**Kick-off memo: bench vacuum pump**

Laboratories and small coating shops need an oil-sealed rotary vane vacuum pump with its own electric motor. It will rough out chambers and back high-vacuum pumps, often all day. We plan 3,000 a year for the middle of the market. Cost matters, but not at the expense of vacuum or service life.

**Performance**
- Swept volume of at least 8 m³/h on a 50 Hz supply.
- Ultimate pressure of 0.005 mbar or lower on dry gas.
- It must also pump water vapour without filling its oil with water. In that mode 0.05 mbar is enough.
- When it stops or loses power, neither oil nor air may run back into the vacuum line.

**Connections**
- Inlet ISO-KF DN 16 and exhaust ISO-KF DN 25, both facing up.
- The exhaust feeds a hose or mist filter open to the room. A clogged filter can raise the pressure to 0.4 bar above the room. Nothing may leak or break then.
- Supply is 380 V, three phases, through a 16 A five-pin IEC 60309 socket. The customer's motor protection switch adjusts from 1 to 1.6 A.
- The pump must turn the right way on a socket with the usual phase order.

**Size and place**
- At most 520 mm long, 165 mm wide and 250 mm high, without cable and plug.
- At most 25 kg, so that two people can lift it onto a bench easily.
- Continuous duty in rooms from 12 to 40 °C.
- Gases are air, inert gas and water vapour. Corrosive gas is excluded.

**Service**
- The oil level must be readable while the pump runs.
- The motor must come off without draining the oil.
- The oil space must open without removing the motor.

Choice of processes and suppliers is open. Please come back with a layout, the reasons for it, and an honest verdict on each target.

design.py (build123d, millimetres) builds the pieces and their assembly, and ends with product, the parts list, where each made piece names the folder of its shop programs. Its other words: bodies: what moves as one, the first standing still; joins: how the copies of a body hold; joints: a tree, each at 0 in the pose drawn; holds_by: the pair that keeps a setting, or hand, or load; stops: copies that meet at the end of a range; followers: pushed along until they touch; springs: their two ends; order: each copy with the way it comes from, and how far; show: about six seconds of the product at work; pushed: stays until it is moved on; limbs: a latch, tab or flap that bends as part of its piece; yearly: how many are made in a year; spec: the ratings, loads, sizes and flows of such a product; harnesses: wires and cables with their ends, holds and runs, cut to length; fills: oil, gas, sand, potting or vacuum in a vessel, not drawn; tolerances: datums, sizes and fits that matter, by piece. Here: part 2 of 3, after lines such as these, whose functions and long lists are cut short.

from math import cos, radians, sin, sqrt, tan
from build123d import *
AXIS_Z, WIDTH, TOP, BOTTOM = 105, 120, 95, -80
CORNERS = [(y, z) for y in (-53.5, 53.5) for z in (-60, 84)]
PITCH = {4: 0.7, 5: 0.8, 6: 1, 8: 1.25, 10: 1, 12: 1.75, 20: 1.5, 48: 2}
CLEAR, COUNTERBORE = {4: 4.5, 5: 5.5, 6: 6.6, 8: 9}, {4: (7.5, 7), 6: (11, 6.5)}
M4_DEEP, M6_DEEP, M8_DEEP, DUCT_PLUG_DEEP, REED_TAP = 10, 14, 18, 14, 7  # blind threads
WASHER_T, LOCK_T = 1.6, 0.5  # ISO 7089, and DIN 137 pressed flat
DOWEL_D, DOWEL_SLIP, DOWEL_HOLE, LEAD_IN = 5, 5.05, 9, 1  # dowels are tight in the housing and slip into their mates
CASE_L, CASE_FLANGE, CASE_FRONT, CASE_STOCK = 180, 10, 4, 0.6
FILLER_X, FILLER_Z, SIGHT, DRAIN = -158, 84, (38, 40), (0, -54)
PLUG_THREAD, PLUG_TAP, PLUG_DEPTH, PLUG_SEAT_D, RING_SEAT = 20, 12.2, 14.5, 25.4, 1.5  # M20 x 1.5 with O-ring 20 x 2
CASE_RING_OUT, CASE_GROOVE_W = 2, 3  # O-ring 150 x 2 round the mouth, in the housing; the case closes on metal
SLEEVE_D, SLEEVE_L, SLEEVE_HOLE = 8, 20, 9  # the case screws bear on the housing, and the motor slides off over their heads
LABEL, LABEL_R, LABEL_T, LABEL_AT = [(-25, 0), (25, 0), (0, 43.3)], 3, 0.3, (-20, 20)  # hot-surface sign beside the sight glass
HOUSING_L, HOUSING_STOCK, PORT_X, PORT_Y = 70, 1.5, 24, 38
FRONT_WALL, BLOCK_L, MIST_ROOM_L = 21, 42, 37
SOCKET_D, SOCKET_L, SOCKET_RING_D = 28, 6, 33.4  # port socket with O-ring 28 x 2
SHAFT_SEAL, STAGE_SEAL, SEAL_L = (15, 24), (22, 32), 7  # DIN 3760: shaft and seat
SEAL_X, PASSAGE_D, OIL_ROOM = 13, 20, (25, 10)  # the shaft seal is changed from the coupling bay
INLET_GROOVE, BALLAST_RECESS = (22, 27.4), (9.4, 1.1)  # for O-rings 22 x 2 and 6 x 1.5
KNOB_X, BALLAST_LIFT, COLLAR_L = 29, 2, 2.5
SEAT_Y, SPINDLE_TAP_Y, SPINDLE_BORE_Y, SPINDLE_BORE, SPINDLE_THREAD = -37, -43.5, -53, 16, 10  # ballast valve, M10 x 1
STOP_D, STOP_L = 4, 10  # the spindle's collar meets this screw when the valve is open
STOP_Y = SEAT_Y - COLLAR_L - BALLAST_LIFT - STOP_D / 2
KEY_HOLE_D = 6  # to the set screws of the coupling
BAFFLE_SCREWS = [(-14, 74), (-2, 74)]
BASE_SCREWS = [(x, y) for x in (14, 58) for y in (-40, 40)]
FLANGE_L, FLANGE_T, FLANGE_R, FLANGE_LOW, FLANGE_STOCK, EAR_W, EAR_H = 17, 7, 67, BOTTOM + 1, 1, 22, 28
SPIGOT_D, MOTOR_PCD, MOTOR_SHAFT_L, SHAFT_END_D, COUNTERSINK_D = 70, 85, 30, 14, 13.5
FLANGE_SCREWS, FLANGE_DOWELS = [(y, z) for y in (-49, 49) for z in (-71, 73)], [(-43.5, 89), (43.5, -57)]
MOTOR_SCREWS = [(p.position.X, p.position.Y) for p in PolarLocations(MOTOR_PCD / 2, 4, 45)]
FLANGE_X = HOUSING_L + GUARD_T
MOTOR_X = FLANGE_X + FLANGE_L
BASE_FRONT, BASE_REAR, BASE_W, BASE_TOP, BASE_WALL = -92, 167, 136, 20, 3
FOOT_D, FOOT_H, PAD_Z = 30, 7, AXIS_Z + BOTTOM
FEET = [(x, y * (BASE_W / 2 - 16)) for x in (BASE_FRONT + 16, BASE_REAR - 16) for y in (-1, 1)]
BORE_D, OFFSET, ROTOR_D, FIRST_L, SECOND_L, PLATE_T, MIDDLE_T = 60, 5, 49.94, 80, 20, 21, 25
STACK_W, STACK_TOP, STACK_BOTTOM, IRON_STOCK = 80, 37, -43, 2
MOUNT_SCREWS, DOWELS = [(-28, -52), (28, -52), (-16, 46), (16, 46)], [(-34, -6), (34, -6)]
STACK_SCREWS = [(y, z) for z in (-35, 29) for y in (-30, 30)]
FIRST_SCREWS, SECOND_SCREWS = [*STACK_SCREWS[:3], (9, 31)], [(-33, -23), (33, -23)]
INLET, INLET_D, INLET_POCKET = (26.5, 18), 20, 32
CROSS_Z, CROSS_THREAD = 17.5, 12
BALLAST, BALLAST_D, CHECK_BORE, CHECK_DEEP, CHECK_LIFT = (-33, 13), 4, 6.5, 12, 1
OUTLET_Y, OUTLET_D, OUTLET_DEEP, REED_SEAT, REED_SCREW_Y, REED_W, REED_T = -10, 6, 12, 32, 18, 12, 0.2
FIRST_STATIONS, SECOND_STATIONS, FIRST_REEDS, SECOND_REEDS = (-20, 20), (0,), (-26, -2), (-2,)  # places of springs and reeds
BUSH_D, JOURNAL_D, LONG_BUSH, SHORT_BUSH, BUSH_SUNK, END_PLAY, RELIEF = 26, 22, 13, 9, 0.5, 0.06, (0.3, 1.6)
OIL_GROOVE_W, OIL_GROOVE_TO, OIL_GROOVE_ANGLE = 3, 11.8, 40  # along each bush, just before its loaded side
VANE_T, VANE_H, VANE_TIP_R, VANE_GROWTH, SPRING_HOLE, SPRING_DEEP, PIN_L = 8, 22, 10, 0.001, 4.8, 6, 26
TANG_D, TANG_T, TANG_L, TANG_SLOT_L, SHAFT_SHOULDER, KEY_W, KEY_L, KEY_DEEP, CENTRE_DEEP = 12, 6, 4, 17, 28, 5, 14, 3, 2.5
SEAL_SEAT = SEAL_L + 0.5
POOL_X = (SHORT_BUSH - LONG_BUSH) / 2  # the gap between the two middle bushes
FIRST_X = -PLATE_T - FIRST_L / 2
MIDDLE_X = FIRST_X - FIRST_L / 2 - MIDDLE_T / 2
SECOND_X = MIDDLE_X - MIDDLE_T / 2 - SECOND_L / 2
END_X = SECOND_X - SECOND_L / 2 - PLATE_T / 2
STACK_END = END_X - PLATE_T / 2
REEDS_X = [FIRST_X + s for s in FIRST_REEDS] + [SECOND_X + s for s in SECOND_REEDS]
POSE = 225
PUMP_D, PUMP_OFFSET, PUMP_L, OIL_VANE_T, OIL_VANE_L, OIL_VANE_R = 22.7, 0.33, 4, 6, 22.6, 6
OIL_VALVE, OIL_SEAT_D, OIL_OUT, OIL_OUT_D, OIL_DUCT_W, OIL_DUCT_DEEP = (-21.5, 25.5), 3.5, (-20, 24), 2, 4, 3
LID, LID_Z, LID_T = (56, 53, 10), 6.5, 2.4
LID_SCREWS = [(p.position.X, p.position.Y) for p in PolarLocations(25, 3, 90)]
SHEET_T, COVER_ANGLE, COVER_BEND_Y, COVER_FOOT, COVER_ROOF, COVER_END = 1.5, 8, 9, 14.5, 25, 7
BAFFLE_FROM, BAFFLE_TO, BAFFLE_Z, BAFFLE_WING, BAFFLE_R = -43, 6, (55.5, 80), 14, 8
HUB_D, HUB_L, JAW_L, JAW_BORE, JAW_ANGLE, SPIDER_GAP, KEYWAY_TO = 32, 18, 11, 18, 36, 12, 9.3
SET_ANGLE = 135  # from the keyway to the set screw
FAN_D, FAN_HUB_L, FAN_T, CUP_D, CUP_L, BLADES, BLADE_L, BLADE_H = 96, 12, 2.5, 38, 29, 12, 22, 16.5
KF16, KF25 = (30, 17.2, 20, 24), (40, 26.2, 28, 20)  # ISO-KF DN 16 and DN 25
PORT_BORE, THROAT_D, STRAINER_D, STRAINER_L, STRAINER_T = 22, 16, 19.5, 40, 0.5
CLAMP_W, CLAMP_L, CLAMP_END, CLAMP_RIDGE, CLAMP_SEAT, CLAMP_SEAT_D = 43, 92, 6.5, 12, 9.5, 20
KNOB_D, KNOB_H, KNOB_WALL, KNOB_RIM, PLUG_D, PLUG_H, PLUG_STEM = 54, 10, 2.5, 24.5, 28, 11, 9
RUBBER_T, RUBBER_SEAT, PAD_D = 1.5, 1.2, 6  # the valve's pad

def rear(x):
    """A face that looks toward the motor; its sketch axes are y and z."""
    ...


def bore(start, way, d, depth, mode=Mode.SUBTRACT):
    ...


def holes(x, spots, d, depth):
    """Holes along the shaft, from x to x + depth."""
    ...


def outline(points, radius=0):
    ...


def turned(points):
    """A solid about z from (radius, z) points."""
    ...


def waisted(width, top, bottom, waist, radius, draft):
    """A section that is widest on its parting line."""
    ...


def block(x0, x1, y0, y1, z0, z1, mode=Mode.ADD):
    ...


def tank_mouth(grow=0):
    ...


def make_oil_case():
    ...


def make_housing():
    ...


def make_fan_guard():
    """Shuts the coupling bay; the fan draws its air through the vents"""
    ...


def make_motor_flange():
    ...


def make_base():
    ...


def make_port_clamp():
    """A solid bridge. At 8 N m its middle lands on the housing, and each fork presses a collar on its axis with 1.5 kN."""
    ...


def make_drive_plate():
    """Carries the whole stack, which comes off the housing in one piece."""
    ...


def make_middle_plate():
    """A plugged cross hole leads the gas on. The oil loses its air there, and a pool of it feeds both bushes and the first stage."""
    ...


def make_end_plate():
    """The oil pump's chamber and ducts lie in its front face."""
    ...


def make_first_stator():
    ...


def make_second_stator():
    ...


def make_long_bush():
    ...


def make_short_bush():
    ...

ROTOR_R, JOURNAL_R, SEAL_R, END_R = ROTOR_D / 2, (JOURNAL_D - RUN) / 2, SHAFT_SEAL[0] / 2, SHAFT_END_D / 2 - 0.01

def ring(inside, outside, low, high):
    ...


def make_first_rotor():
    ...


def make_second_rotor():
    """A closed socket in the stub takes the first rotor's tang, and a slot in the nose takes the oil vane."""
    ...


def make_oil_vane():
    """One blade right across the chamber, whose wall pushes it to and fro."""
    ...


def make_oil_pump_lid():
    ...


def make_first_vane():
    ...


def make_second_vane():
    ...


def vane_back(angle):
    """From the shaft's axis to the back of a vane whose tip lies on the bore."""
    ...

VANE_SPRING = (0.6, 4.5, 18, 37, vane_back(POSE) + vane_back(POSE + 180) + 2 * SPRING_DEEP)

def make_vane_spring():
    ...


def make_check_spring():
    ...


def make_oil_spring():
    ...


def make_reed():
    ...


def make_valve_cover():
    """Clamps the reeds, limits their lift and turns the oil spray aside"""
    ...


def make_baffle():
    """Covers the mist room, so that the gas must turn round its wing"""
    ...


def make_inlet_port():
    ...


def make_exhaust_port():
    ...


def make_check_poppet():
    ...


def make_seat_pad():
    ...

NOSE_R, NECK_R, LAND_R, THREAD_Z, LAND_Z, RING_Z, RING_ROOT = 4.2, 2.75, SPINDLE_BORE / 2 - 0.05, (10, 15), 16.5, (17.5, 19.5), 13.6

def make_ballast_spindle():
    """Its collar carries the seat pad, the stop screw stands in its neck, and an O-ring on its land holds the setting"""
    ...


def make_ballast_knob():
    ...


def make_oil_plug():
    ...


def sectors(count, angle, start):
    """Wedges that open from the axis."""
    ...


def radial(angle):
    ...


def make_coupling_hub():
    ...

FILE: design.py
def make_spider():
    """Its legs are bevelled, so that the jaws find their way in."""
    with BuildPart() as spider:
        Cylinder(HUB_D / 2, JAW_L)
        for jaw in sectors(6, JAW_ANGLE, 0):
            extrude(jaw, JAW_L, both=True, mode=Mode.SUBTRACT)
        Cylinder(JAW_BORE / 2 - 0.3, JAW_L)
        chamfer(spider.edges().filter_by(Plane.XY), 1)
        Hole(4.5)
    return spider.part


def fan_cup():
    return turned([(0, -CUP_L), (CUP_D / 2 - 1.8, -CUP_L), (CUP_D / 2 - 2.3, 0), (0, 0)])


def fan_moulding():
    """A cup reaches over the coupling and through the guard; the blades stand on the disc at its far end."""
    disc = FAN_T - CUP_L
    with BuildPart() as fan:
        with BuildSketch(Plane.XY.offset(disc)):
            with PolarLocations(FAN_D / 2 - 1 - BLADE_L / 2, BLADES):
                Rectangle(BLADE_L, 2)
        extrude(amount=BLADE_H, taper=1)
        add(turned([(0, -CUP_L), (FAN_D / 2, -CUP_L), (FAN_D / 2, disc), (CUP_D / 2 + 0.3, disc), (CUP_D / 2 - 0.2, FAN_T), (12.4, FAN_T), (11.4, FAN_T + 1), (11.2, FAN_HUB_L), (0, FAN_HUB_L)]))
        add(fan_cup(), mode=Mode.SUBTRACT)
        with BuildSketch():
            Circle(SHAFT_END_D / 2 + 0.05)
            Rectangle(KEYWAY_TO, KEY_W + 0.15, align=(Align.MIN, Align.CENTER))
        extrude(amount=FAN_HUB_L, taper=-0.6, mode=Mode.SUBTRACT)
    return fan.part


def make_fan():
    with BuildPart() as fan:
        add(fan_moulding())
        bore((0, 0, -HUB_L / 2), radial(-SET_ANGLE), KEY_HOLE_D, CUP_D / 2 + 1)
    return fan.part


# Bought units
FRAME_R, SHIELD_R, FRAME_X, COWL_X, COWL_W, PLATE_Y = 52, 65, 14, (142, 178), 138, -65
BOX_X, BOX_L, BOX_W, BOX_TOP, BOX_JOINT = 57, 76, 76, 103, 86
BOX_SEAM = Plane(origin=(BOX_X, 0, BOX_JOINT), x_dir=(1, 0, 0), z_dir=(0, -1, 5))
BOX_SCREWS, BOX_SCREW_Z, BOX_SCREW_L = [(BOX_X + x, 0) for x in (-31, 31)], 100.5, 25
PLUG_L, HOOD_Z, PIN_PCD, PIN_D, EARTH_PIN_D, CABLE_D = 132, 42, 26.5, 5, 7, 10

# Inside the terminal box, from the motor's face and shaft
BOX_WALL, BOX_FLOOR, BOSS_D, BOX_TAP, GASKET_T, GASKET_SEAT = 3, 55, 10, 13, 1, 0.8
BOARD, BOARD_X, BOARD_Y, STUD_PITCH, STUD_L, STUD_COLLAR, STUD_ROOT, LUG_T = (46, 18, 9), 51, -20, 16, 7, 3, 5, 0.8
STUDS = [(BOARD_X + k * STUD_PITCH, BOARD_Y, BOX_FLOOR + BOARD[2] + STUD_COLLAR) for k in (-1, 0, 1)]  # U1, V1, W1
EARTH, EARTH_SCREW_L = (34, 23, 62), 10  # the earth has a screw of its own, on a bare boss of the frame
GLAND, GLAND_THREAD, GLAND_STEM, GLAND_BOSS_D = (74, 44, 70), 20, 9, 27  # in the high far wall, so that the cable falls clear of fins and cowl
GLAND_GRIP = (12, 28)  # from its seat
RESET, RESET_D = (82, -BOX_W / 2, 69), 6  # the thermal protector's button, in the near wall

# Inside the plug, from its mouth
HOOD_THREAD, HOOD_THREAD_END, CARRIER_R, CARRIER_END, CORD_GRIP = 48, 49, 21, 60, (121, PLUG_L - 3)
TERMINAL_D, TERMINAL_END, TERMINAL_HOLE, TERMINAL_SCREW_Z = 8, 58, (3.2, 11), 53
PINS = dict(zip(("PE", "N", "L3", "L2", "L1"), PolarLocations(PIN_PCD / 2, 5)))  # IEC 60309: seen from the cable, L1 follows the earth clockwise


def box_body(inset=0):
    """The terminal box with its crowned lid; with an inset, the room in it."""
    with BuildPart() as box:
        with BuildSketch(Plane.XY.offset(BOX_FLOOR if inset else FRAME_R - 8)):
            with Locations((BOX_X, 0)):
                RectangleRounded(BOX_L - 2 * inset, BOX_W - 2 * inset, 7 - inset)
        extrude(amount=BOX_TOP)
        with Locations(Location((BOX_X, 0, BOX_TOP), (87, 0, 0)) * Pos(0, -250)):
            Cylinder(250 - inset, 2 * BOX_W, mode=Mode.INTERSECT)
        fillet(box.faces().sort_by(Axis.Z)[-1].edges(), 2)
    return box.part


def make_motor():
    length = COWL_X[0] - FRAME_X + 6
    with BuildPart() as motor:
        add(turned([(8.6, 1.5), (30, 1.5), (30, -2.5), (SPIGOT_D / 2 - 0.02, -2.5), (SPIGOT_D / 2 - 0.02, 0), (SHIELD_R, 0), (SHIELD_R, 6), (FRAME_R - 2, 9), (FRAME_R - 2, FRAME_X),
                    (FRAME_R, FRAME_X), (FRAME_R, COWL_X[0] + 10), (20, COWL_X[0] + 14), (20, COWL_X[1] - 1), (0, COWL_X[1] - 1), (0, 40), (8.6, 40)]), rotation=(0, 90, 0))
        # Cooling fins stand square to each other, and slope at the flange end
        with BuildPart() as fins:
            with BuildSketch(rear(FRAME_X)):
                with GridLocations(0, 10, 1, 10):
                    Rectangle(-2 * PLATE_Y, 2.5)
                with GridLocations(10.5, 0, 9, 1):
                    Rectangle(2.5, -2 * PLATE_Y)
                RectangleRounded(COWL_W - 4, COWL_W - 4, 48, mode=Mode.INTERSECT)
                with Locations((0, 12)):
                    Circle(76, mode=Mode.INTERSECT)
            extrude(amount=length)
            extrude(rear(FRAME_X) * waisted(2 * FRAME_R, FRAME_R, -FRAME_R, 0, 20, 1), length, taper=-40, mode=Mode.INTERSECT)
        # Lugs of the end shield
        with BuildSketch(rear(1)):
            with PolarLocations(SHIELD_R - 6, 4, 65):
                SlotOverall(16, 13)
        extrude(amount=FRAME_X)
        # Fan cowl with its grille
        with BuildPart() as cowl:
            with BuildSketch(rear(COWL_X[0])):
                RectangleRounded(COWL_W, COWL_W, 52)
            extrude(amount=COWL_X[1] - COWL_X[0])
            fillet(cowl.edges().group_by(Axis.X)[-1], 4)
            offset(amount=-1.5, openings=cowl.faces().sort_by(Axis.X)[0])
            with BuildSketch(rear(COWL_X[1])):
                with Locations(*[p for p in GridLocations(11, 11, 12, 12).local_locations if 26 < p.position.length < 64]):
                    Rectangle(8, 8)
            extrude(amount=-2, mode=Mode.SUBTRACT)
        # Terminal box, open at its slanted joint
        with BuildPart():
            add(box_body())
            split(bisect_by=BOX_SEAM, keep=Keep.BOTTOM)
            with BuildSketch(BOX_SEAM):
                RectangleRounded(BOX_L + 4, BOX_W + 5, 8)
            extrude(amount=-2.5)
        bore(GLAND, (0, -1, 0), GLAND_BOSS_D, GLAND_STEM, Mode.ADD)
        add(box_body(BOX_WALL), mode=Mode.SUBTRACT)
        bore(GLAND, (0, -1, 0), GLAND_THREAD, GLAND_STEM)
        bore(RESET, (0, 1, 0), RESET_D, BOX_WALL)
        for top, depth in (*[((*spot, BOX_JOINT), BOX_TAP) for spot in BOX_SCREWS], (EARTH, M4_DEEP)):
            bore(top, (0, 0, -1), BOSS_D, top[2] - BOX_FLOOR, Mode.ADD)
            bore(top, (0, 0, -1), 4, depth)
        holes(0, MOTOR_SCREWS, 6, 12)
    return motor.part


def make_box_lid():
    """Its bosses land on those of the box: they set the gasket's squeeze, and earth the lid."""
    with BuildPart() as lid:
        add(box_body())
        add(box_body(BOX_WALL), mode=Mode.SUBTRACT)
        split(bisect_by=BOX_SEAM.offset(GASKET_SEAT))
        for spot in BOX_SCREWS:
            with BuildPart():
                bore((*spot, BOX_JOINT), (0, 0, 1), BOSS_D, BOX_TOP - BOX_JOINT, Mode.ADD)
                add(box_body(BOX_WALL), mode=Mode.INTERSECT)
            with Locations((*spot, BOX_TOP)):
                CounterBoreHole(CLEAR[4] / 2, 4.25, BOX_TOP - BOX_SCREW_Z)
    return lid.part


def make_box_gasket():
    with BuildPart() as gasket:
        add(box_body())
        add(box_body(BOX_WALL), mode=Mode.SUBTRACT)
        split(bisect_by=BOX_SEAM)
        split(bisect_by=BOX_SEAM.offset(GASKET_T), keep=Keep.BOTTOM)
    return gasket.part


def make_terminal_board():
    """Three winding ends reach its studs from below; the others meet in the thermal protector, which is the star point"""
    length, width, high = BOARD
    with BuildPart() as board:
        with BuildSketch():
            RectangleRounded(length, width, 3)
        extrude(amount=high)
        with Locations((0, 0, high)), GridLocations(STUD_PITCH, 0, len(STUDS), 1):
            Hole(2, STUD_ROOT)
        with BuildSketch(Plane.XY.offset(high)):
            with GridLocations(STUD_PITCH, 0, len(STUDS) - 1, 1):
                Rectangle(2, width)
        extrude(amount=2 * STUD_COLLAR)
    return board.part


def make_terminal_stud():
    """M4; the cable's lug lies on its collar"""
    with BuildPart() as stud:
        with BuildSketch():
            RegularPolygon(4, 6, major_radius=False)
        extrude(amount=-STUD_COLLAR)
        bore((0, 0, STUD_L), (0, 0, -1), 4, STUD_L + STUD_COLLAR + STUD_ROOT, Mode.ADD)
    return stud.part


def make_motor_shaft():
    with BuildPart() as shaft:
        add(turned([(0, -MOTOR_SHAFT_L), (END_R, -MOTOR_SHAFT_L), (END_R, 0), (8.5, 0), (8.5, 40), (0, 40)]))
        with BuildSketch(Plane.YZ):
            with Locations((0, -MOTOR_SHAFT_L / 2)):
                SlotOverall(25, KEY_W, rotation=90)
        extrude(amount=SHAFT_END_D / 2 - KEY_DEEP + KEY_W)
    return shaft.part


def make_reset_button():
    """After a trip, the motor stays off until this is pressed."""
    r = RESET_D / 2
    return turned([(0, -BOX_WALL), (r, -BOX_WALL), (r, 0), (r + 1.5, 0), (r + 1.5, 2), (r + 0.5, 3), (0, 3)])


def make_rating_plate():
    with BuildPart() as label:
        with BuildSketch(Plane.XZ):
            RectangleRounded(73, 52, 1.5)
        extrude(amount=0.8)
        for x in (-33, 33):
            bore((x, 0, 0), (0, -1, 0), 4.5, 1.8, Mode.ADD)
    return label.part


def make_plug():
    """IEC 60309, 16 A, 3P+N+E, 6 h: the shroud, and the carrier of the pins with a way for the driver to each terminal."""
    with BuildPart() as plug:
        add(turned([(0, 37), (25, 37), (25, 0), (28, 0), (28, 37), (30.5, 37), (30.5, 41), (26.5, HOOD_Z), (HOOD_THREAD / 2, HOOD_Z),
                    (HOOD_THREAD / 2, HOOD_THREAD_END), (CARRIER_R, HOOD_THREAD_END), (CARRIER_R, CARRIER_END), (0, CARRIER_END)]))
        bore((28.5, 0, 1), (0, 0, 1), 6, 10, Mode.ADD)
        block(27, 34, -4, 4, 37, 41)
        for net, place in PINS.items():
            x, y, _ = place.position
            bore((x, y, 0), (0, 0, 1), EARTH_PIN_D if net == "PE" else PIN_D, HOOD_Z)
            bore((x, y, HOOD_Z), (0, 0, 1), TERMINAL_D, CARRIER_END - HOOD_Z)
            bore((x, y, TERMINAL_SCREW_Z), (x, y, 0), 6, CARRIER_R)
    return plug.part


def contact(d):
    r, out = d / 2, TERMINAL_D / 2
    with BuildPart() as pin:
        add(turned([(0, 2), (r - 1, 2), (r, 3.5), (r, HOOD_Z), (out, HOOD_Z), (out, TERMINAL_END), (0, TERMINAL_END)]))
        bore((0, 0, TERMINAL_SCREW_Z), (1, 0, 0), 5, out + 2, Mode.ADD)
        block(out + 1, out + 2, -out, out, TERMINAL_SCREW_Z - 0.4, TERMINAL_SCREW_Z + 0.4, Mode.SUBTRACT)
        bore((0, 0, TERMINAL_END), (0, 0, -1), *TERMINAL_HOLE)
    return pin.part


def make_plug_pins():
    return contact(PIN_D)


def make_earth_pin():
    return contact(EARTH_PIN_D)


def make_plug_hood():
    """Screws onto the plug over the wired terminals."""
    with BuildPart() as hood:
        with BuildSketch(Plane.XZ):
            with BuildLine():
                mouth = Polyline((HOOD_THREAD / 2, 70), (HOOD_THREAD / 2, HOOD_Z), (26.5, HOOD_Z), (26.5, 70))
                grip = Polyline((18, 106), (20.5, PLUG_L - 3), (19, PLUG_L), (CABLE_D / 2 + 1, PLUG_L), (CABLE_D / 2, CORD_GRIP[1]),
                                (CABLE_D / 2, CORD_GRIP[0]), (11, CORD_GRIP[0]), (15.5, 105))
                TangentArc(mouth @ 1, grip @ 0, tangent=(0, 1))
                TangentArc(mouth @ 0, grip @ 1, tangent=(0, 1))
            make_face()
        revolve(axis=Axis.Z)
    return hood.part


def make_sight_glass():
    return turned([(7.5, -PLUG_STEM), (10, -PLUG_STEM), (10, 0), (14.5, 0), (14.5, 2.5), (13.5, 3), (13.5, 4.5), (14, 5), (14, 7), (13, 8), (10, 8), (10, 4), (7.5, 4)])


def make_sight_pane():
    return ring(0, 10, 4, 7.5)


def make_warning_label():
    """ISO 7010 W017, hot surface."""
    with BuildPart() as sign:
        extrude(outline(LABEL, LABEL_R), LABEL_T)
    return sign.part


def make_centring_ring():
    """ISO-KF DN 25."""
    with BuildPart() as ring:
        add(turned([(12, -2), (13, -2), (13, 0), (14.6, 0), (14.6, 3.9), (13, 3.9), (13, 5.9), (12, 5.9)]))
        with Locations((0, 0, 2.5)):
            Torus(16.5, 2.5)
    return ring.part


def make_inlet_strainer():
    """The inlet port holds its rim down, and a finger draws it out."""
    rim, mouth, tip = SOCKET_D / 2 - 0.25, STRAINER_D / 2, 6
    with BuildPart() as strainer:
        add(turned([(0, -STRAINER_L), (tip, -STRAINER_L), (mouth, 0), (rim, 0), (rim, STRAINER_T), (mouth - STRAINER_T, STRAINER_T),
                    (tip - STRAINER_T, STRAINER_T - STRAINER_L), (0, STRAINER_T - STRAINER_L)]))
        with BuildSketch(Plane.XY.offset(-2)):
            with GridLocations(rim + 1.5, rim + 1.5, 2, 2):
                Rectangle(rim, rim)
        extrude(amount=4 - STRAINER_L, mode=Mode.SUBTRACT)
    return strainer.part


def make_lip_seal(shaft, seat):
    """Its open side, at z = 0, faces the oil."""
    r, out = shaft / 2, seat / 2
    return turned([(out, 0), (out, SEAL_L), (r + 0.5, SEAL_L), (r + 0.5, 3), (r - 0.1, 2), (r - 0.1, 1.5), (r + 1, 0.5), (r + 2, 0.5), (r + 2, 5.5), (out - 1.2, 5.5), (out - 1.2, 0)])


def make_foot():
    return turned([(0, 0), (FOOT_D / 2 - 2, 0), (FOOT_D / 2, 2), (FOOT_D / 2, FOOT_H), (4, FOOT_H), (4, FOOT_H + 15), (3.4, FOOT_H + 16), (0, FOOT_H + 16)])


def make_gland():
    """M20 x 1.5."""
    r, (grip, end) = GLAND_THREAD / 2, GLAND_GRIP
    with BuildPart() as gland:
        add(turned([(0, -GLAND_STEM), (r, -GLAND_STEM), (r, 7), (12, 7), (12, end - 6), (8.5, end), (0, end)]))
        with BuildSketch(Plane.XY, Plane.XY.offset(7)):
            RegularPolygon(12.5, 6, major_radius=False)
        extrude(amount=5)
        Hole(CABLE_D / 2)
        bore((0, 0, grip), (0, 0, -1), 14, grip + GLAND_STEM)
    return gland.part


def make_key():
    with BuildPart() as key:
        with BuildSketch():
            SlotOverall(KEY_L, KEY_W)
        extrude(amount=KEY_W)
    return key.part


def socket(top, across_flats, depth):
    with BuildSketch(Plane.XY.offset(top)) as key:
        RegularPolygon(across_flats / 2, 6, major_radius=False)
    extrude(key.sketch, -depth, mode=Mode.SUBTRACT)


def make_screw(d, length):
    head, key = {4: (7, 3), 5: (8.5, 4), 6: (10, 5), 8: (13, 6)}[d]
    with BuildPart() as screw:
        add(turned([(0, -length), (d / 2 - 0.5, -length), (d / 2, 0.5 - length), (d / 2, 0), (head / 2, 0), (head / 2, 0.9 * d), (head / 2 - 0.1 * d, d), (0, d)]))
        socket(d, key, 0.55 * d)
    return screw.part


def make_lid_screw():
    with BuildPart() as screw:
        add(turned([(0, -10), (1.5, -10), (2, -9.5), (2, 0), (3.8, 0), (3.8, 0.3), (3.4, 0.9), (1.6, 2.2), (0, 2.2)]))
        socket(2.2, 2.5, 1.3)
    return screw.part


def make_motor_screw():
    with BuildPart() as screw:
        add(turned([(0, -16), (2.4, -16), (3, -15.4), (3, -3.72), (6.72, 0), (0, 0)]))
        socket(0, 4, 2.6)
    return screw.part


def make_pan_screw(length):
    """ISO 1580, M4."""
    with BuildPart() as screw:
        add(turned([(0, -length), (1.5, -length), (2, 0.5 - length), (2, 0), (4, 0), (4, 1.6), (3.2, 2.4), (0, 2.4)]))
        block(-0.6, 0.6, -4, 4, 1.4, 2.4, Mode.SUBTRACT)
    return screw.part


def make_terminal_nut():
    with BuildPart() as nut:
        with BuildSketch():
            RegularPolygon(3.5, 6, major_radius=False)
        extrude(amount=3.2)
        Hole(2)
    return nut.part


def make_set_screw(d, length):
    with BuildPart() as screw:
        add(turned([(0, -length), (d / 2 - 0.6, -length), (d / 2, 0.6 - length), (d / 2, 0), (0, 0)]))
        socket(0, d / 2, 3)
    return screw.part


def make_pin(d, length):
    c = d / 10
    return turned([(0, 0), (d / 2 - c, 0), (d / 2, c), (d / 2, length - c), (d / 2 - c, length), (0, length)])


def make_washer(d, thickness):
    inside, outside = {4: (4.3, 9), 6: (6.4, 12), 8: (8.4, 16)}[d]
    return ring(inside / 2, outside / 2, 0, thickness)


def make_earth_lock_washer():
    return ring(2.15, 4, 0, LOCK_T)


def make_case_sleeve():
    return ring(2.65, SLEEVE_D / 2, 0, SLEEVE_L)


def make_case_ring():
    """As it lies in its groove."""
    path = tank_mouth(CASE_RING_OUT).wire()
    with BuildPart() as ring:
        with BuildSketch(Plane(origin=path @ 0, z_dir=path % 0)):
            Circle(1)
        sweep(path=path)
    return ring.part


def make_o_ring(inside, cord):
    """Free size; its seat squeezes it by 20 to 27 %"""
    with BuildPart() as ring:
        Torus((inside + cord) / 2, cord / 2)
    return ring.part


# Places
FORWARD, BACKWARD, UP, DOWN, NEAR, FAR = (-1, 0, 0), (1, 0, 0), (0, 0, 1), (0, 0, -1), (0, -1, 0), (0, 1, 0)


def point(x, y=0, z=0):
    return (x, y, AXIS_Z + z)


def at(x, y=0, z=0, way=UP):
    """A place measured from the shaft, with the piece's z along way."""
    return Location(point(x, y, z)) if way == UP else Location(Plane(origin=point(x, y, z), z_dir=way))


def ray(angle):
    return (0, sin(radians(angle)), cos(radians(angle)))


def on_shaft(x, angle, way=BACKWARD):
    """The piece's z lies along the shaft, and its x leans by angle from the top."""
    return Location(Plane(origin=point(x), x_dir=ray(angle), z_dir=way))


def in_slot(x, angle, lift=0):
    return at(x) * Rot(-angle, 0, 0) * Pos(0, 0, vane_back(angle) + lift)


VANES = [(FIRST_X, POSE), (FIRST_X, POSE + 180), (SECOND_X, POSE + 90), (SECOND_X, POSE + 270)]
SPRINGS = [(FIRST_X + s, POSE) for s in FIRST_STATIONS] + [(SECOND_X + s, POSE + 90) for s in SECOND_STATIONS]
PLUGS = [at(FILLER_X, 0, FILLER_Z), at(-CASE_L, *DRAIN, FORWARD), at(-CASE_L, *SIGHT, FORWARD)]
PORTS = [at(PORT_X, PORT_Y, TOP), at(PORT_X, -PORT_Y, TOP)]
VALVE = at(KNOB_X, SEAT_Y, BALLAST[1], NEAR) * Rot(0, 0, -30)
BASE_SEATS = [at(x, y, BOTTOM - BASE_WALL - 1, DOWN) for x, y in BASE_SCREWS]
MOUNT_SEATS = [at(-PLATE_T, *spot, FORWARD) for spot in MOUNT_SCREWS]
FLANGE_SEATS = [at(MOTOR_X, *spot, BACKWARD) for spot in FLANGE_SCREWS]
REED_SEATS = [at(x, REED_SCREW_Y, REED_SEAT + REED_T + SHEET_T) for x in REEDS_X]
BAFFLE_SEATS = [at(-SHEET_T, *spot, FORWARD) for spot in BAFFLE_SCREWS]
LID_SEATS = [at(STACK_END - LID_T, *spot, FORWARD) for spot in LID_SCREWS]
CHECK_X, OIL_VALVE_X = MIDDLE_X + MIDDLE_T / 2, END_X + PLATE_T / 2
POPPETS = [at(CHECK_X, *BALLAST, FORWARD), at(OIL_VALVE_X, *OIL_VALVE, BACKWARD)]
OIL_VANE_OUT = -PUMP_OFFSET * cos(radians(POSE + 90))
LONG_BUSHES = [on_shaft(x - BUSH_SUNK - LONG_BUSH, OIL_GROOVE_ANGLE) for x in (0, CHECK_X)]
SHORT_BUSHES = [on_shaft(CHECK_X - MIDDLE_T + BUSH_SUNK + SHORT_BUSH, OIL_GROOVE_ANGLE, FORWARD), on_shaft(STACK_END + PUMP_L, OIL_GROOVE_ANGLE)]
STAGE_SEALS = [at(SEAL_SEAT - PLATE_T, way=FORWARD), at(OIL_VALVE_X - SEAL_SEAT, way=BACKWARD)]
HUBS = [on_shaft(SHAFT_SHOULDER, POSE), on_shaft(MOTOR_X - FAN_HUB_L, POSE + 60, FORWARD)]
GLAND_AT = at(MOTOR_X + GLAND[0], *GLAND[1:], FAR)
LUG_SEATS = [at(MOTOR_X) * Pos(spot) for spot in (*STUDS, EARTH)]
PLUG_AT = Location((-20, -185, 35), (0, 0, -4.5)) * Rot(0, 96.2, 0) * Rot(0, 0, 232)
PLUG_WAY = tuple(Plane(PLUG_AT).z_dir)
CABLE_L = 1205  # from gland to cord grip; it falls behind the motor, and lies in one loop on the bench
CABLE = [(155, 104, 160), (135, 115, 109), (128, 95, 55), (150, 50, 30), (185, 0, 20), (237, -35, 8), (310, -90, 5), (318, -135, 5), (298, -178, 5), (216, -220, 5),
         (140, -182, 5), (128, -125, 5), (172, -70, 5), (220, -64, 5), (258, -80, 5), (290, -150, 5), (272, -200, 7), (216, -222, 15), (165, -212, 20)]

if __name__ == "__main__":
    reed, hub, oil_plug, foot, vane_spring, poppet = make_reed(), make_coupling_hub(), make_oil_plug(), make_foot(), make_vane_spring(), make_check_poppet()
    first_vane, second_vane, long_bush, short_bush, washer = make_first_vane(), make_second_vane(), make_long_bush(), make_short_bush(), make_washer(6, WASHER_T)
    assembly = Compound(children=[
        Location((0, 0, 0)) * make_base(),  # Base-1
        *[Location((x, y, 0)) * foot for x, y in FEET],  # Foot
        at(0) * make_housing(),  # Housing-1
        *[place * make_washer(6, LOCK_T) for place in BASE_SEATS],  # Base washer
        *[place * Pos(0, 0, LOCK_T) * make_screw(6, 16) for place in BASE_SEATS],  # Base screw
        at(SEAL_X, way=BACKWARD) * make_lip_seal(*SHAFT_SEAL),  # Shaft seal-1
        at(RING_SEAT / 2, *INLET, BACKWARD) * make_o_ring(22, 2),  # Inlet duct ring-1
        at(BALLAST_RECESS[1] / 2, *BALLAST, BACKWARD) * make_o_ring(6, 1.5),  # Ballast duct ring-1
        *[at(DOWEL_HOLE - 2, *spot, FORWARD) * make_pin(DOWEL_D, 14) for spot in DOWELS],  # Stack dowel
        *[place * washer for place in MOUNT_SEATS],  # Mount washer
        *[place * Pos(0, 0, WASHER_T) * make_screw(6, 35) for place in MOUNT_SEATS],  # Mount screw
        at(-PLATE_T / 2) * make_drive_plate(),  # Drive plate-1
        at(FIRST_X) * make_first_stator(),  # First stator-1
        at(MIDDLE_X) * make_middle_plate(),  # Middle plate-1
        at(SECOND_X) * make_second_stator(),  # Second stator-1
        at(END_X) * make_end_plate(),  # End plate-1
        *[at(-COUNTERBORE[6][1], *spot, BACKWARD) * make_screw(6, 25) for spot in FIRST_SCREWS],  # First stator screw
        *[at(OIL_VALVE_X + COUNTERBORE[4][1], *spot, FORWARD) * make_screw(4, 20) for spot in SECOND_SCREWS],  # Second stator screw
        *[at(STACK_END + COUNTERBORE[6][1], *spot, FORWARD) * make_screw(6, 70) for spot in STACK_SCREWS],  # Stack screw
        *[place * long_bush for place in LONG_BUSHES],  # Long bush
        *[place * short_bush for place in SHORT_BUSHES],  # Short bush
        *[place * make_lip_seal(*STAGE_SEAL) for place in STAGE_SEALS],  # Stage seal
        at(MIDDLE_X + POOL_X, STACK_W / 2 - 1, CROSS_Z, FAR) * make_set_screw(CROSS_THREAD, 10),  # Duct plug-1
        *[place * poppet for place in POPPETS],  # Check poppet
        POPPETS[0] * Pos(0, 0, 2) * make_check_spring(),  # Check spring-1
        POPPETS[1] * Pos(0, 0, 2) * make_oil_spring(),  # Oil spring-1
        on_shaft(STACK_END + END_PLAY / 2, POSE + 90) * Pos(OIL_VANE_OUT, 0) * make_oil_vane(),  # Oil vane-1
        at(0) * Location(rear(STACK_END - LID_T)) * make_oil_pump_lid(),  # Oil pump lid-1
        *[place * Pos(0, 0, LOCK_T) * make_lid_screw() for place in LID_SEATS],  # Lid screw
        on_shaft(FIRST_X, POSE + 90) * make_first_rotor(),  # First rotor-1
        on_shaft(SECOND_X, POSE) * make_second_rotor(),  # Second rotor-1
        *[in_slot(*place) * first_vane for place in VANES[:2]],  # First vane
        *[in_slot(*place) * second_vane for place in VANES[2:]],  # Second vane
        *[in_slot(*place, SPRING_DEEP - VANE_SPRING[4]) * vane_spring for place in SPRINGS],  # Vane spring
        *[in_slot(*place, SPRING_DEEP - PIN_L) * make_pin(3, PIN_L) for place in SPRINGS],  # Guide pin
        *[at(x, 0, REED_SEAT) * reed for x in REEDS_X],  # Reed
        at(0, COVER_BEND_Y, REED_SEAT + REED_T) * make_valve_cover(),  # Valve cover-1
        *[place * make_washer(4, LOCK_T) for place in REED_SEATS + LID_SEATS + BAFFLE_SEATS],  # Lock washer
        *[place * Pos(0, 0, LOCK_T) * make_screw(4, 8) for place in REED_SEATS],  # Reed screw
        Location(Plane(origin=point(0, BAFFLE_TO), x_dir=DOWN, z_dir=FORWARD)) * make_baffle(),  # Baffle-1
        *[place * Pos(0, 0, LOCK_T) * make_screw(4, 10) for place in BAFFLE_SEATS],  # Baffle screw
        at(0) * Location(rear(RING_SEAT / 2)) * make_case_ring(),  # Case ring-1
        at(0) * make_oil_case(),  # Oil case-1
        *[place * oil_plug for place in PLUGS[:2]],  # Oil plug
        *[place * Pos(0, 0, -RING_SEAT / 2) * make_o_ring(20, 2) for place in PLUGS],  # Plug ring
        PLUGS[2] * make_sight_glass(),  # Sight glass-1
        PLUGS[2] * make_sight_pane(),  # Sight pane-1
        at(0, *LABEL_AT) * Location(rear(-CASE_L - LABEL_T)) * make_warning_label(),  # Warning label-1
        *[place * Pos(0, 0, -RING_SEAT / 2) * make_o_ring(28, 2) for place in PORTS],  # Port ring
        PORTS[0] * make_inlet_port(),  # Inlet port-1
        PORTS[0] * Pos(0, 0, -SOCKET_L) * make_inlet_strainer(),  # Inlet strainer-1
        PORTS[1] * make_exhaust_port(),  # Exhaust port-1
        PORTS[1] * Pos(0, 0, KF25[3]) * make_centring_ring(),  # Centring ring-1
        at(PORT_X, 0, TOP) * make_port_clamp(),  # Port clamp-1
        at(PORT_X, 0, TOP + CLAMP_SEAT) * make_washer(8, WASHER_T),  # Clamp washer-1
        at(PORT_X, 0, TOP + CLAMP_SEAT + WASHER_T) * make_screw(8, 25),  # Clamp screw-1
        VALVE * make_ballast_spindle(),  # Ballast spindle-1
        VALVE * Pos(0, 0, RUBBER_SEAT - RUBBER_T) * make_seat_pad(),  # Seat pad-1
        VALVE * Pos(0, 0, sum(RING_Z) / 2) * make_o_ring(13.5, 1.5),  # Spindle ring-1
        VALVE * Pos(0, 0, KNOB_RIM) * make_ballast_knob(),  # Ballast knob-1
        at(BLOCK_L, STOP_Y, BALLAST[1], BACKWARD) * make_set_screw(STOP_D, STOP_L),  # Stop screw-1
        at(SHAFT_SHOULDER + HUB_L / 2) * Rot(-POSE, 0, 0) * Pos(0, 0, SHAFT_END_D / 2 - KEY_DEEP) * make_key(),  # Key-1
        *[place * hub for place in HUBS],  # Coupling hub
        *[place * Rot(0, 0, SET_ANGLE) * Pos(END_R + 8, 0, HUB_L / 2) * Rot(0, 90, 0) * make_set_screw(5, 8) for place in HUBS],  # Set screw
        HUBS[0] * Pos(0, 0, HUB_L + SPIDER_GAP / 2) * make_spider(),  # Spider-1

        on_shaft(MOTOR_X - FAN_HUB_L, POSE + 60) * make_fan(),  # Fan-1
        *[at(HOUSING_L + 2 - DOWEL_HOLE, *spot, BACKWARD) * make_pin(DOWEL_D, 14) for spot in FLANGE_DOWELS],  # Flange dowel
        at(0) * Location(rear(HOUSING_L)) * make_fan_guard(),  # Fan guard-1
        at(FLANGE_X) * make_motor_flange(),  # Motor flange-1
        *[at(MOTOR_X - FLANGE_T, *spot, FORWARD) * make_motor_screw() for spot in MOTOR_SCREWS],  # Motor screw
        *[place * washer for place in FLANGE_SEATS],  # Flange washer
        *[place * Pos(0, 0, WASHER_T) * make_screw(6, 30) for place in FLANGE_SEATS],  # Flange screw
        *[at(HOUSING_L, *spot, BACKWARD) * make_case_sleeve() for spot in CORNERS],  # Case sleeve
        *[at(HOUSING_L + SLEEVE_L, *spot, BACKWARD) * make_screw(5, 100) for spot in CORNERS],  # Case screw
        at(MOTOR_X) * make_motor(),  # Motor-1
        on_shaft(MOTOR_X, POSE + 60) * make_motor_shaft(),  # Motor shaft-1
        at(MOTOR_X + 98, PLATE_Y, 4) * make_rating_plate(),  # Rating plate-1
        at(MOTOR_X + RESET[0], *RESET[1:], NEAR) * make_reset_button(),  # Reset button-1
        at(MOTOR_X + BOARD_X, BOARD_Y, BOX_FLOOR) * make_terminal_board(),  # Terminal board-1
        *[place * make_terminal_stud() for place in LUG_SEATS[:3]],  # Terminal stud
        *[place * Pos(0, 0, LUG_T) * make_washer(4, LOCK_T) for place in LUG_SEATS[:3]],  # Terminal washer
        *[place * Pos(0, 0, LUG_T + LOCK_T) * make_terminal_nut() for place in LUG_SEATS[:3]],  # Terminal nut
        LUG_SEATS[3] * Pos(0, 0, LUG_T) * make_earth_lock_washer(),  # Earth lock washer-1
        LUG_SEATS[3] * Pos(0, 0, LUG_T + LOCK_T) * make_pan_screw(EARTH_SCREW_L),  # Earth screw-1
        at(MOTOR_X) * make_box_gasket(),  # Box gasket-1
        at(MOTOR_X) * make_box_lid(),  # Box lid-1
        *[at(MOTOR_X + x, y, BOX_SCREW_Z) * make_pan_screw(BOX_SCREW_L) for x, y in BOX_SCREWS],  # Box screw
        GLAND_AT * make_gland(),  # Cable gland-1
        PLUG_AT * make_plug(),  # Plug-1
        *[PLUG_AT * PINS[net] * make_plug_pins() for net in ("L1", "L2", "L3", "N")],  # Plug pins
        PLUG_AT * PINS["PE"] * make_earth_pin(),  # Earth pin-1
        PLUG_AT * make_plug_hood(),  # Plug hood-1
    ])


def made(name, material, finish, **more):
    return name, {"folder": name.lower().replace(" ", "_"), "material": material, "finish": finish, **more}


def bought(name, what, **more):
    return name, {"bought": what, **more}


def thread(male, d, start, end):
    return {"male": male, "d": d, "pitch": PITCH[d], "from": start, "to": end}


def copies(name, count):
    return [f"{name}-{k + 1}" for k in range(count)]


def put(names, way=None, travel=30):
    names = [names] if isinstance(names, str) else names
    return {"put": names, "from": way, "travel": travel} if way else {"put": names}


def group(name, *steps):
    return {"group": name, "steps": list(steps)}


def back(way):
    return tuple(-v for v in way)


def rotor_steps(rotor, vanes, stations, angle):
    pins, springs = [f"Guide pin-{k}" for k in stations], [f"Vane spring-{k}" for k in stations]
    return [put(rotor), group(vanes, put(f"{vanes}-1"), put(pins, back(ray(angle)), 35), put(springs, back(ray(angle)), 35)),
            put(f"@{vanes}", ray(angle), 60), put(f"{vanes}-2", back(ray(angle)), 40)]


MOTOR = "three-phase motor IEC 71 B14, 380 V 50 Hz 370 W, 1500 rpm, with manually reset thermal protector in the star point"
MAINS_PLUG = "plug IEC 60309 16 A 400 V 3P+N+E with cord grip"
GLASS = "oil sight glass M20 x 1.5"
BLACK, RED, IRON, FKM = "#1e1f22 paint", "#d23a1c plastic", "cast iron", {"material": "rubber FKM", "finish": "black rubber"}
BALLAST_OPEN = 360 * BALLAST_LIFT / PITCH[SPINDLE_THREAD]
REED_NAMES = [f"reed {k + 1}" for k in range(len(REEDS_X))]
VANE_NAMES = copies("First vane", 2) + copies("Second vane", 2)


def on(place, *spot):
    return (place * Pos(*spot)).position


# Mains cable. Each core: net, colour, amps, the plug's pin, the motor's terminal and its copy; the neutral pin stays free
# L2 and L3 are crossed, as the pump needs the motor to turn anticlockwise, seen from its shaft end (IEC 60034-8)
MOTOR_AMPS = 1.2
CORES = [("L1", "brown", MOTOR_AMPS, "Plug pins-1", "U1", "Terminal stud-1"),
         ("L3", "grey", MOTOR_AMPS, "Plug pins-3", "V1", "Terminal stud-2"),
         ("L2", "black", MOTOR_AMPS, "Plug pins-2", "W1", "Terminal stud-3"),
         ("PE", "green-yellow", 0, "Earth pin-1", "earth", "Earth screw-1")]
# Free length and way of each core. The earth has the most slack at both ends, and parts last if the cable is torn out
BOX_TAILS = [(57, [(62, 16, 75), (43, 6, 73)]), (48, [(60, 11, 77)]), (43, [(68, 11, 78)]), (80, [(68, 12, 64), (55, -3, 60), (40, 1, 61)])]
HOOD_TAILS = [(39, [])] * 3 + [(62, [(4, 17, 83)])]
BOX_JACKET, BOX_JACKET_WAY, BOX_JACKET_L, HOOD_JACKET = (72, 28, 71), (-2, -8, 1), 36, 98  # the jacket ends well inside gland and cord grip
GRIP_Z = sum(CORD_GRIP) / 2
MAINS = {
    "name": "Mains", "after": "Plug-1",
    # Insulated lugs and ferrules are crimped on at the bench, and pass the slackened gland and cord grip one by one
    "ends": {
        "box": {"by": "strip", "at": on(at(MOTOR_X), *BOX_JACKET), "along": Vector(BOX_JACKET_WAY).normalized()},
        "hood": {"by": "strip", "at": on(PLUG_AT, 0, 0, HOOD_JACKET), "along": back(PLUG_WAY)},
        **{terminal: {"on": copy, "by": "ring M4", "at": seat.position, "out": NEAR if net == "PE" else FAR, "row": UP} for (net, *_, terminal, copy), seat in zip(CORES, LUG_SEATS)},
        **{net: {"on": pin, "by": "ferrule", "at": on(PLUG_AT * PINS[net], 0, 0, TERMINAL_END), "out": PLUG_WAY} for net, _, _, pin, *_ in CORES},
    },
    "holds": {"gland": {"by": "Cable gland-1", "at": on(GLAND_AT, 0, 0, sum(GLAND_GRIP) / 2), "along": FAR},
              "grip": {"by": "Plug hood-1", "at": on(PLUG_AT, 0, 0, GRIP_Z), "along": back(PLUG_WAY), "after": "Plug hood-1"}},
    "runs": [["box", BOX_JACKET_L, "gland", CABLE_L, *CABLE, "grip", GRIP_Z - HOOD_JACKET, "hood"],
             *[["box", length, *[on(at(MOTOR_X), *p) for p in way], terminal] for (*_, terminal, _), (length, way) in zip(CORES, BOX_TAILS)],
             *[["hood", length, *[on(PLUG_AT, *p) for p in way], net] for (net, *_), (length, way) in zip(CORES, HOOD_TAILS)]],
    "cables": [{"kind": "4x1.5 grey oil-resistant PVC mains cable H05VV5-F, 500 V", "d": CABLE_D, "from": "hood", "to": "box",
                "cores": [[net, net, net, colour, amps] for net, colour, amps, *_ in CORES]}],
    # The cable's own cores, beyond its jacket
    "wires": [[net, *ends, f"1.5 mm2 {colour}", amps] for net, colour, amps, _, terminal, _ in CORES for ends in ((f"{net}.1", f"hood.{net}"), (f"box.{net}", f"{terminal}.1"))],
}

product = {
    "name": "Two-stage rotary vane vacuum pump",
    "yearly": 3000,
    "pieces": dict([
        made("Oil case", "aluminium A380", "#e8790f paint"),
        *[made(name, "aluminium A356", BLACK) for name in ("Housing", "Motor flange", "Port clamp")],
        made("Base", "aluminium A380", BLACK),
        made("Fan guard", "steel DC01", BLACK),
        *[made(name, IRON, IRON) for name in ("Drive plate", "First stator", "Middle plate", "Second stator", "End plate")],
        *[made(name, "alloy steel 42CrMo4", "steel") for name in ("First rotor", "Second rotor")],
        *[made(name, "phenolic laminate", "brown plastic") for name in ("First vane", "Second vane", "Oil vane")],
        *[made(name, "stainless steel 304", "stainless steel") for name in ("Vane spring", "Check spring", "Oil spring")],
        *[made(name, "bronze CuSn12", "bronze") for name in ("Long bush", "Short bush")],
        made("Reed", "stainless spring steel 301", "stainless steel", flexible=True),
        *[made(name, "steel DC01", "steel") for name in ("Valve cover", "Baffle", "Oil pump lid")],
        made("Seat pad", "rubber FKM", "black rubber"),
        *[made(name, "aluminium 6061-T6", "aluminium") for name in ("Inlet port", "Coupling hub")],
        made("Exhaust port", "aluminium 6061-T6", "black anodised"),
        made("Check poppet", "PTFE", "white plastic"),
        made("Ballast spindle", "free-cutting steel 11SMnPb30", "blackened steel", threads=[thread(True, SPINDLE_THREAD, [0, 0, THREAD_Z[0]], [0, 0, THREAD_Z[1]])]),
        made("Oil plug", "PA6-GF30", "black plastic", threads=[thread(True, PLUG_THREAD, [0, 0, 0], [0, 0, -PLUG_STEM])]),
        *[made(name, "PA6-GF30", "black plastic") for name in ("Ballast knob", "Fan")],
        made("Spider", "rubber NBR", "black rubber"),
        bought("Motor", MOTOR, finish=BLACK, material="aluminium A380", grams=7000, threads=[thread(False, 6, [0, *s], [12, *s]) for s in MOTOR_SCREWS]
               + [thread(False, 4, [*s, BOX_JOINT], [*s, BOX_JOINT - BOX_TAP]) for s in BOX_SCREWS]
               + [thread(False, 4, EARTH, Vector(EARTH) - (0, 0, M4_DEEP)), thread(False, GLAND_THREAD, GLAND, Vector(GLAND) - (0, GLAND_STEM, 0))]),
        bought("Motor shaft", MOTOR, finish="steel", material="steel C45", grams=110),
        bought("Rating plate", MOTOR, finish="aluminium", material="aluminium 5052-H32", grams=8),
        bought("Reset button", MOTOR, finish=RED, material="PA6", grams=0.3),
        bought("Terminal board", MOTOR, finish="#d8d2c0 plastic", material="PBT-GF30 V0", grams=14),
        bought("Terminal stud", MOTOR, finish="brass", material="brass C360", grams=3, threads=[thread(True, 4, [0, 0, 0], [0, 0, STUD_L])]),
        # Lid, gasket and the screws, nuts and washers of the terminal box come with the motor, and the hood with the plug
        bought("Box lid", "terminal box lid 76 x 76", finish=BLACK, material="aluminium A380", grams=75),
        bought("Box gasket", "NBR terminal box gasket 76 x 76 x 1", finish="black rubber", material="rubber NBR", grams=1),
        *[bought(name, f"slotted pan head screw ISO 1580 M4 x {length}", finish=finish, material="bolt steel 23MnB4", grams=grams, threads=[thread(True, 4, [0, 0, 0], [0, 0, -length])])
          for name, length, finish, grams in (("Box screw", BOX_SCREW_L, "blackened steel", 3), ("Earth screw", EARTH_SCREW_L, "zinc steel", 2))],
        bought("Terminal nut", "ISO4032 M4", finish="brass"), bought("Terminal washer", "DIN137 M4", finish="zinc steel"),
        bought("Earth lock washer", "serrated lock washer DIN 6798 A 4.3", finish="zinc steel", material="spring steel", grams=0.2),
        bought("Cable gland", "cable gland M20 x 1.5 with strain relief for 6 to 13 mm, IP68", finish="black plastic", material="PA6", grams=10,
               threads=[thread(True, GLAND_THREAD, [0, 0, 0], [0, 0, -GLAND_STEM])]),
        bought("Plug", MAINS_PLUG, finish=RED, material="PA6", grams=75, threads=[thread(True, HOOD_THREAD, [0, 0, HOOD_Z], [0, 0, HOOD_THREAD_END])]),
        *[bought(name, MAINS_PLUG, finish="brass", material="brass C360", grams=grams) for name, grams in (("Plug pins", 12), ("Earth pin", 18))],
        bought("Plug hood", "screw-on hood with cord grip for 8 to 16 mm", finish=RED, material="PA6", grams=55, threads=[thread(False, HOOD_THREAD, [0, 0, HOOD_Z], [0, 0, HOOD_THREAD_END])]),
        bought("Sight glass", GLASS, finish="nickel", material="brass C360", grams=25, threads=[thread(True, PLUG_THREAD, [0, 0, 0], [0, 0, -PLUG_STEM])]),
        bought("Sight pane", GLASS, finish="clear", material="glass", grams=3),
        bought("Warning label", "self-adhesive aluminium label ISO 7010 W017, hot surface, side 50", finish="#f5c400 paint", material="aluminium 5052-H32", grams=1),
        bought("Centring ring", "ISO-KF DN 25 centring ring with FKM O-ring", finish="black rubber", material="rubber FKM", grams=6),
        bought("Inlet strainer", "conical stainless gauze strainer 27.5 x 40, mesh 0.7", finish="stainless steel", material="stainless steel 304", grams=3),
        bought("Shaft seal", "FKM radial shaft seal DIN 3760 15 x 24 x 7", grams=4, **FKM), bought("Stage seal", "FKM radial shaft seal DIN 3760 22 x 32 x 7, pressure type", grams=6, **FKM),
        bought("Case ring", "FKM O-ring 150 x 2", grams=3, **FKM),
        bought("Case sleeve", "steel spacer sleeve 8 x 5.3 x 20", finish="zinc steel", material="free-cutting steel 11SMnPb30", grams=4),
        bought("Foot", "rubber foot 30 x 7 with steel stud M8 x 16", finish="black rubber", material="rubber NR", grams=18, threads=[thread(True, 8, [0, 0, FOOT_H], [0, 0, FOOT_H + 16])]),
        bought("Key", "parallel key DIN 6885 A 5 x 5 x 14", finish="steel", material="steel C45", grams=3),
        *[bought(name, "ORING " + size, **FKM) for name, size in (("Inlet duct ring", "22x2"), ("Ballast duct ring", "6x1.5"), ("Plug ring", "20x2"), ("Port ring", "28x2"), ("Spindle ring", "13.5x1.5"))],
        *[bought(name, "ISO4762 " + size, finish="zinc steel") for name, size in (("Base screw", "M6x16"), ("Case screw", "M5x100"), ("Flange screw", "M6x30"), ("Clamp screw", "M8x25"))],
        *[bought(name, "ISO4762 " + size) for name, size in (("Mount screw", "M6x35"), ("Stack screw", "M6x70"), ("First stator screw", "M6x25"), ("Second stator screw", "M4x20"),
                                                             ("Reed screw", "M4x8"), ("Baffle screw", "M4x10"))],
        *[bought(name, "ISO2338 " + size) for name, size in (("Stack dowel", "5x14"), ("Flange dowel", "5x14"), ("Guide pin", f"3x{PIN_L}"))],
        bought("Motor screw", "ISO10642 M6x16"), bought("Lid screw", "ISO7380 M4x10"),
        bought("Set screw", "ISO4026 M5x8"), bought("Stop screw", "ISO4026 M4x10"), bought("Duct plug", "ISO4026 M12x10", finish="stainless steel"),
        bought("Flange washer", "ISO7089 M6", finish="zinc steel"), bought("Clamp washer", "ISO7089 M8", finish="zinc steel"),
        bought("Mount washer", "ISO7089 M6"), bought("Base washer", "DIN137 M6"), bought("Lock washer", "DIN137 M4"),
    ]),
    "bodies": {
        "frame": ["Base-1"],
        "shaft": ["First rotor-1", "Second rotor-1", "Key-1", *copies("Coupling hub", 2), *copies("Set screw", 2), "Spider-1", "Fan-1", "Motor shaft-1"],
        "vane 1": ["First vane-1", "Guide pin-1", "Guide pin-2", "Vane spring-1", "Vane spring-2"], "vane 2": ["First vane-2"],
        "vane 3": ["Second vane-1", "Guide pin-3", "Vane spring-3"], "vane 4": ["Second vane-2"],
        "oil vane": ["Oil vane-1"],
        "knob": ["Ballast spindle-1", "Ballast knob-1", "Seat pad-1", "Spindle ring-1"],
        "poppet": ["Check poppet-1"], "oil poppet": ["Check poppet-2"],
    },
    "joins": [
        *[[name, "Drive plate-1", "press"] for name in ("Long bush-1", "Stage seal-1")], *[[name, "Middle plate-1", "press"] for name in ("Long bush-2", "Short bush-1")],
        *[[name, "End plate-1", "press"] for name in ("Short bush-2", "Stage seal-2")], ["Shaft seal-1", "Housing-1", "press"],
        # Dowels are m6 in H7, a light drive fit, and their blind holes keep them in
        *[[pin, "Housing-1", "press"] for pin in copies("Stack dowel", 2) + copies("Flange dowel", 2)],
        ["Ballast knob-1", "Ballast spindle-1", "press"], ["Seat pad-1", "Ballast spindle-1", "glue"], ["Centring ring-1", "Exhaust port-1", "rests"],
        ["Warning label-1", "Oil case-1", "glue"],
        # Anaerobic compound seals the duct plug, and locks the stop screw, the set screws and the motor screws
        ["Duct plug-1", "Middle plate-1", "glue"], ["Stop screw-1", "Housing-1", "glue"],
        *[[f"Set screw-{k}", f"Coupling hub-{k}", "glue"] for k in (1, 2)], *[[screw, "Motor-1", "glue"] for screw in copies("Motor screw", 4)],
    ],
    "joints": [
        {"name": "shaft", "type": "hinge", "on": "frame", "moves": "shaft", "at": point(0), "axis": FORWARD},
        *[{"name": f"vane {k + 1}", "type": "slide", "on": "shaft", "moves": f"vane {k + 1}", "at": point(x), "axis": ray(a), "range": [vane_back(0) - vane_back(a), vane_back(180) - vane_back(a)]} for k, (x, a) in enumerate(VANES)],
        {"name": "oil vane", "type": "slide", "on": "shaft", "moves": "oil vane", "at": point(STACK_END + PUMP_L / 2), "axis": ray(POSE + 90), "range": [way * PUMP_OFFSET - OIL_VANE_OUT for way in (-1, 1)]},
        {"name": "ballast", "type": "screw", "on": "frame", "moves": "knob", "at": VALVE.position, "axis": NEAR, "pitch": PITCH[SPINDLE_THREAD], "range": [0, BALLAST_OPEN], "holds_by": ["Spindle ring-1", "Housing-1"]},
        {"name": "check", "type": "slide", "on": "frame", "moves": "poppet", "at": POPPETS[0].position, "axis": FORWARD, "range": [0, CHECK_LIFT], "holds_by": "load"},
        {"name": "oil valve", "type": "slide", "on": "frame", "moves": "oil poppet", "at": POPPETS[1].position, "axis": BACKWARD, "range": [0, CHECK_LIFT], "holds_by": "load"},
    ],
    "stops": [
        *[{"joint": name, "at": COVER_ANGLE, "between": [name, "Valve cover-1"]} for name in REED_NAMES],
        {"joint": "ballast", "at": 0, "between": ["Ballast spindle-1", "Housing-1"]}, {"joint": "ballast", "at": BALLAST_OPEN, "between": ["Ballast spindle-1", "Stop screw-1"]},
        {"joint": "check", "at": 0, "between": ["Check poppet-1", "First stator-1"]}, {"joint": "check", "at": CHECK_LIFT, "between": ["Check poppet-1", "Middle plate-1"]},
        {"joint": "oil valve", "at": 0, "between": ["Check poppet-2", "End plate-1"]}, {"joint": "oil valve", "at": CHECK_LIFT, "between": ["Check poppet-2", "Second stator-1"]},
    ],
    "followers": [*[{"joint": f"vane {k + 1}", "between": [name, name.split()[0] + " stator-1"], "toward": 1} for k, name in enumerate(VANE_NAMES)],
                  {"joint": "oil vane", "between": ["Oil vane-1", "End plate-1"], "pushed": True}],
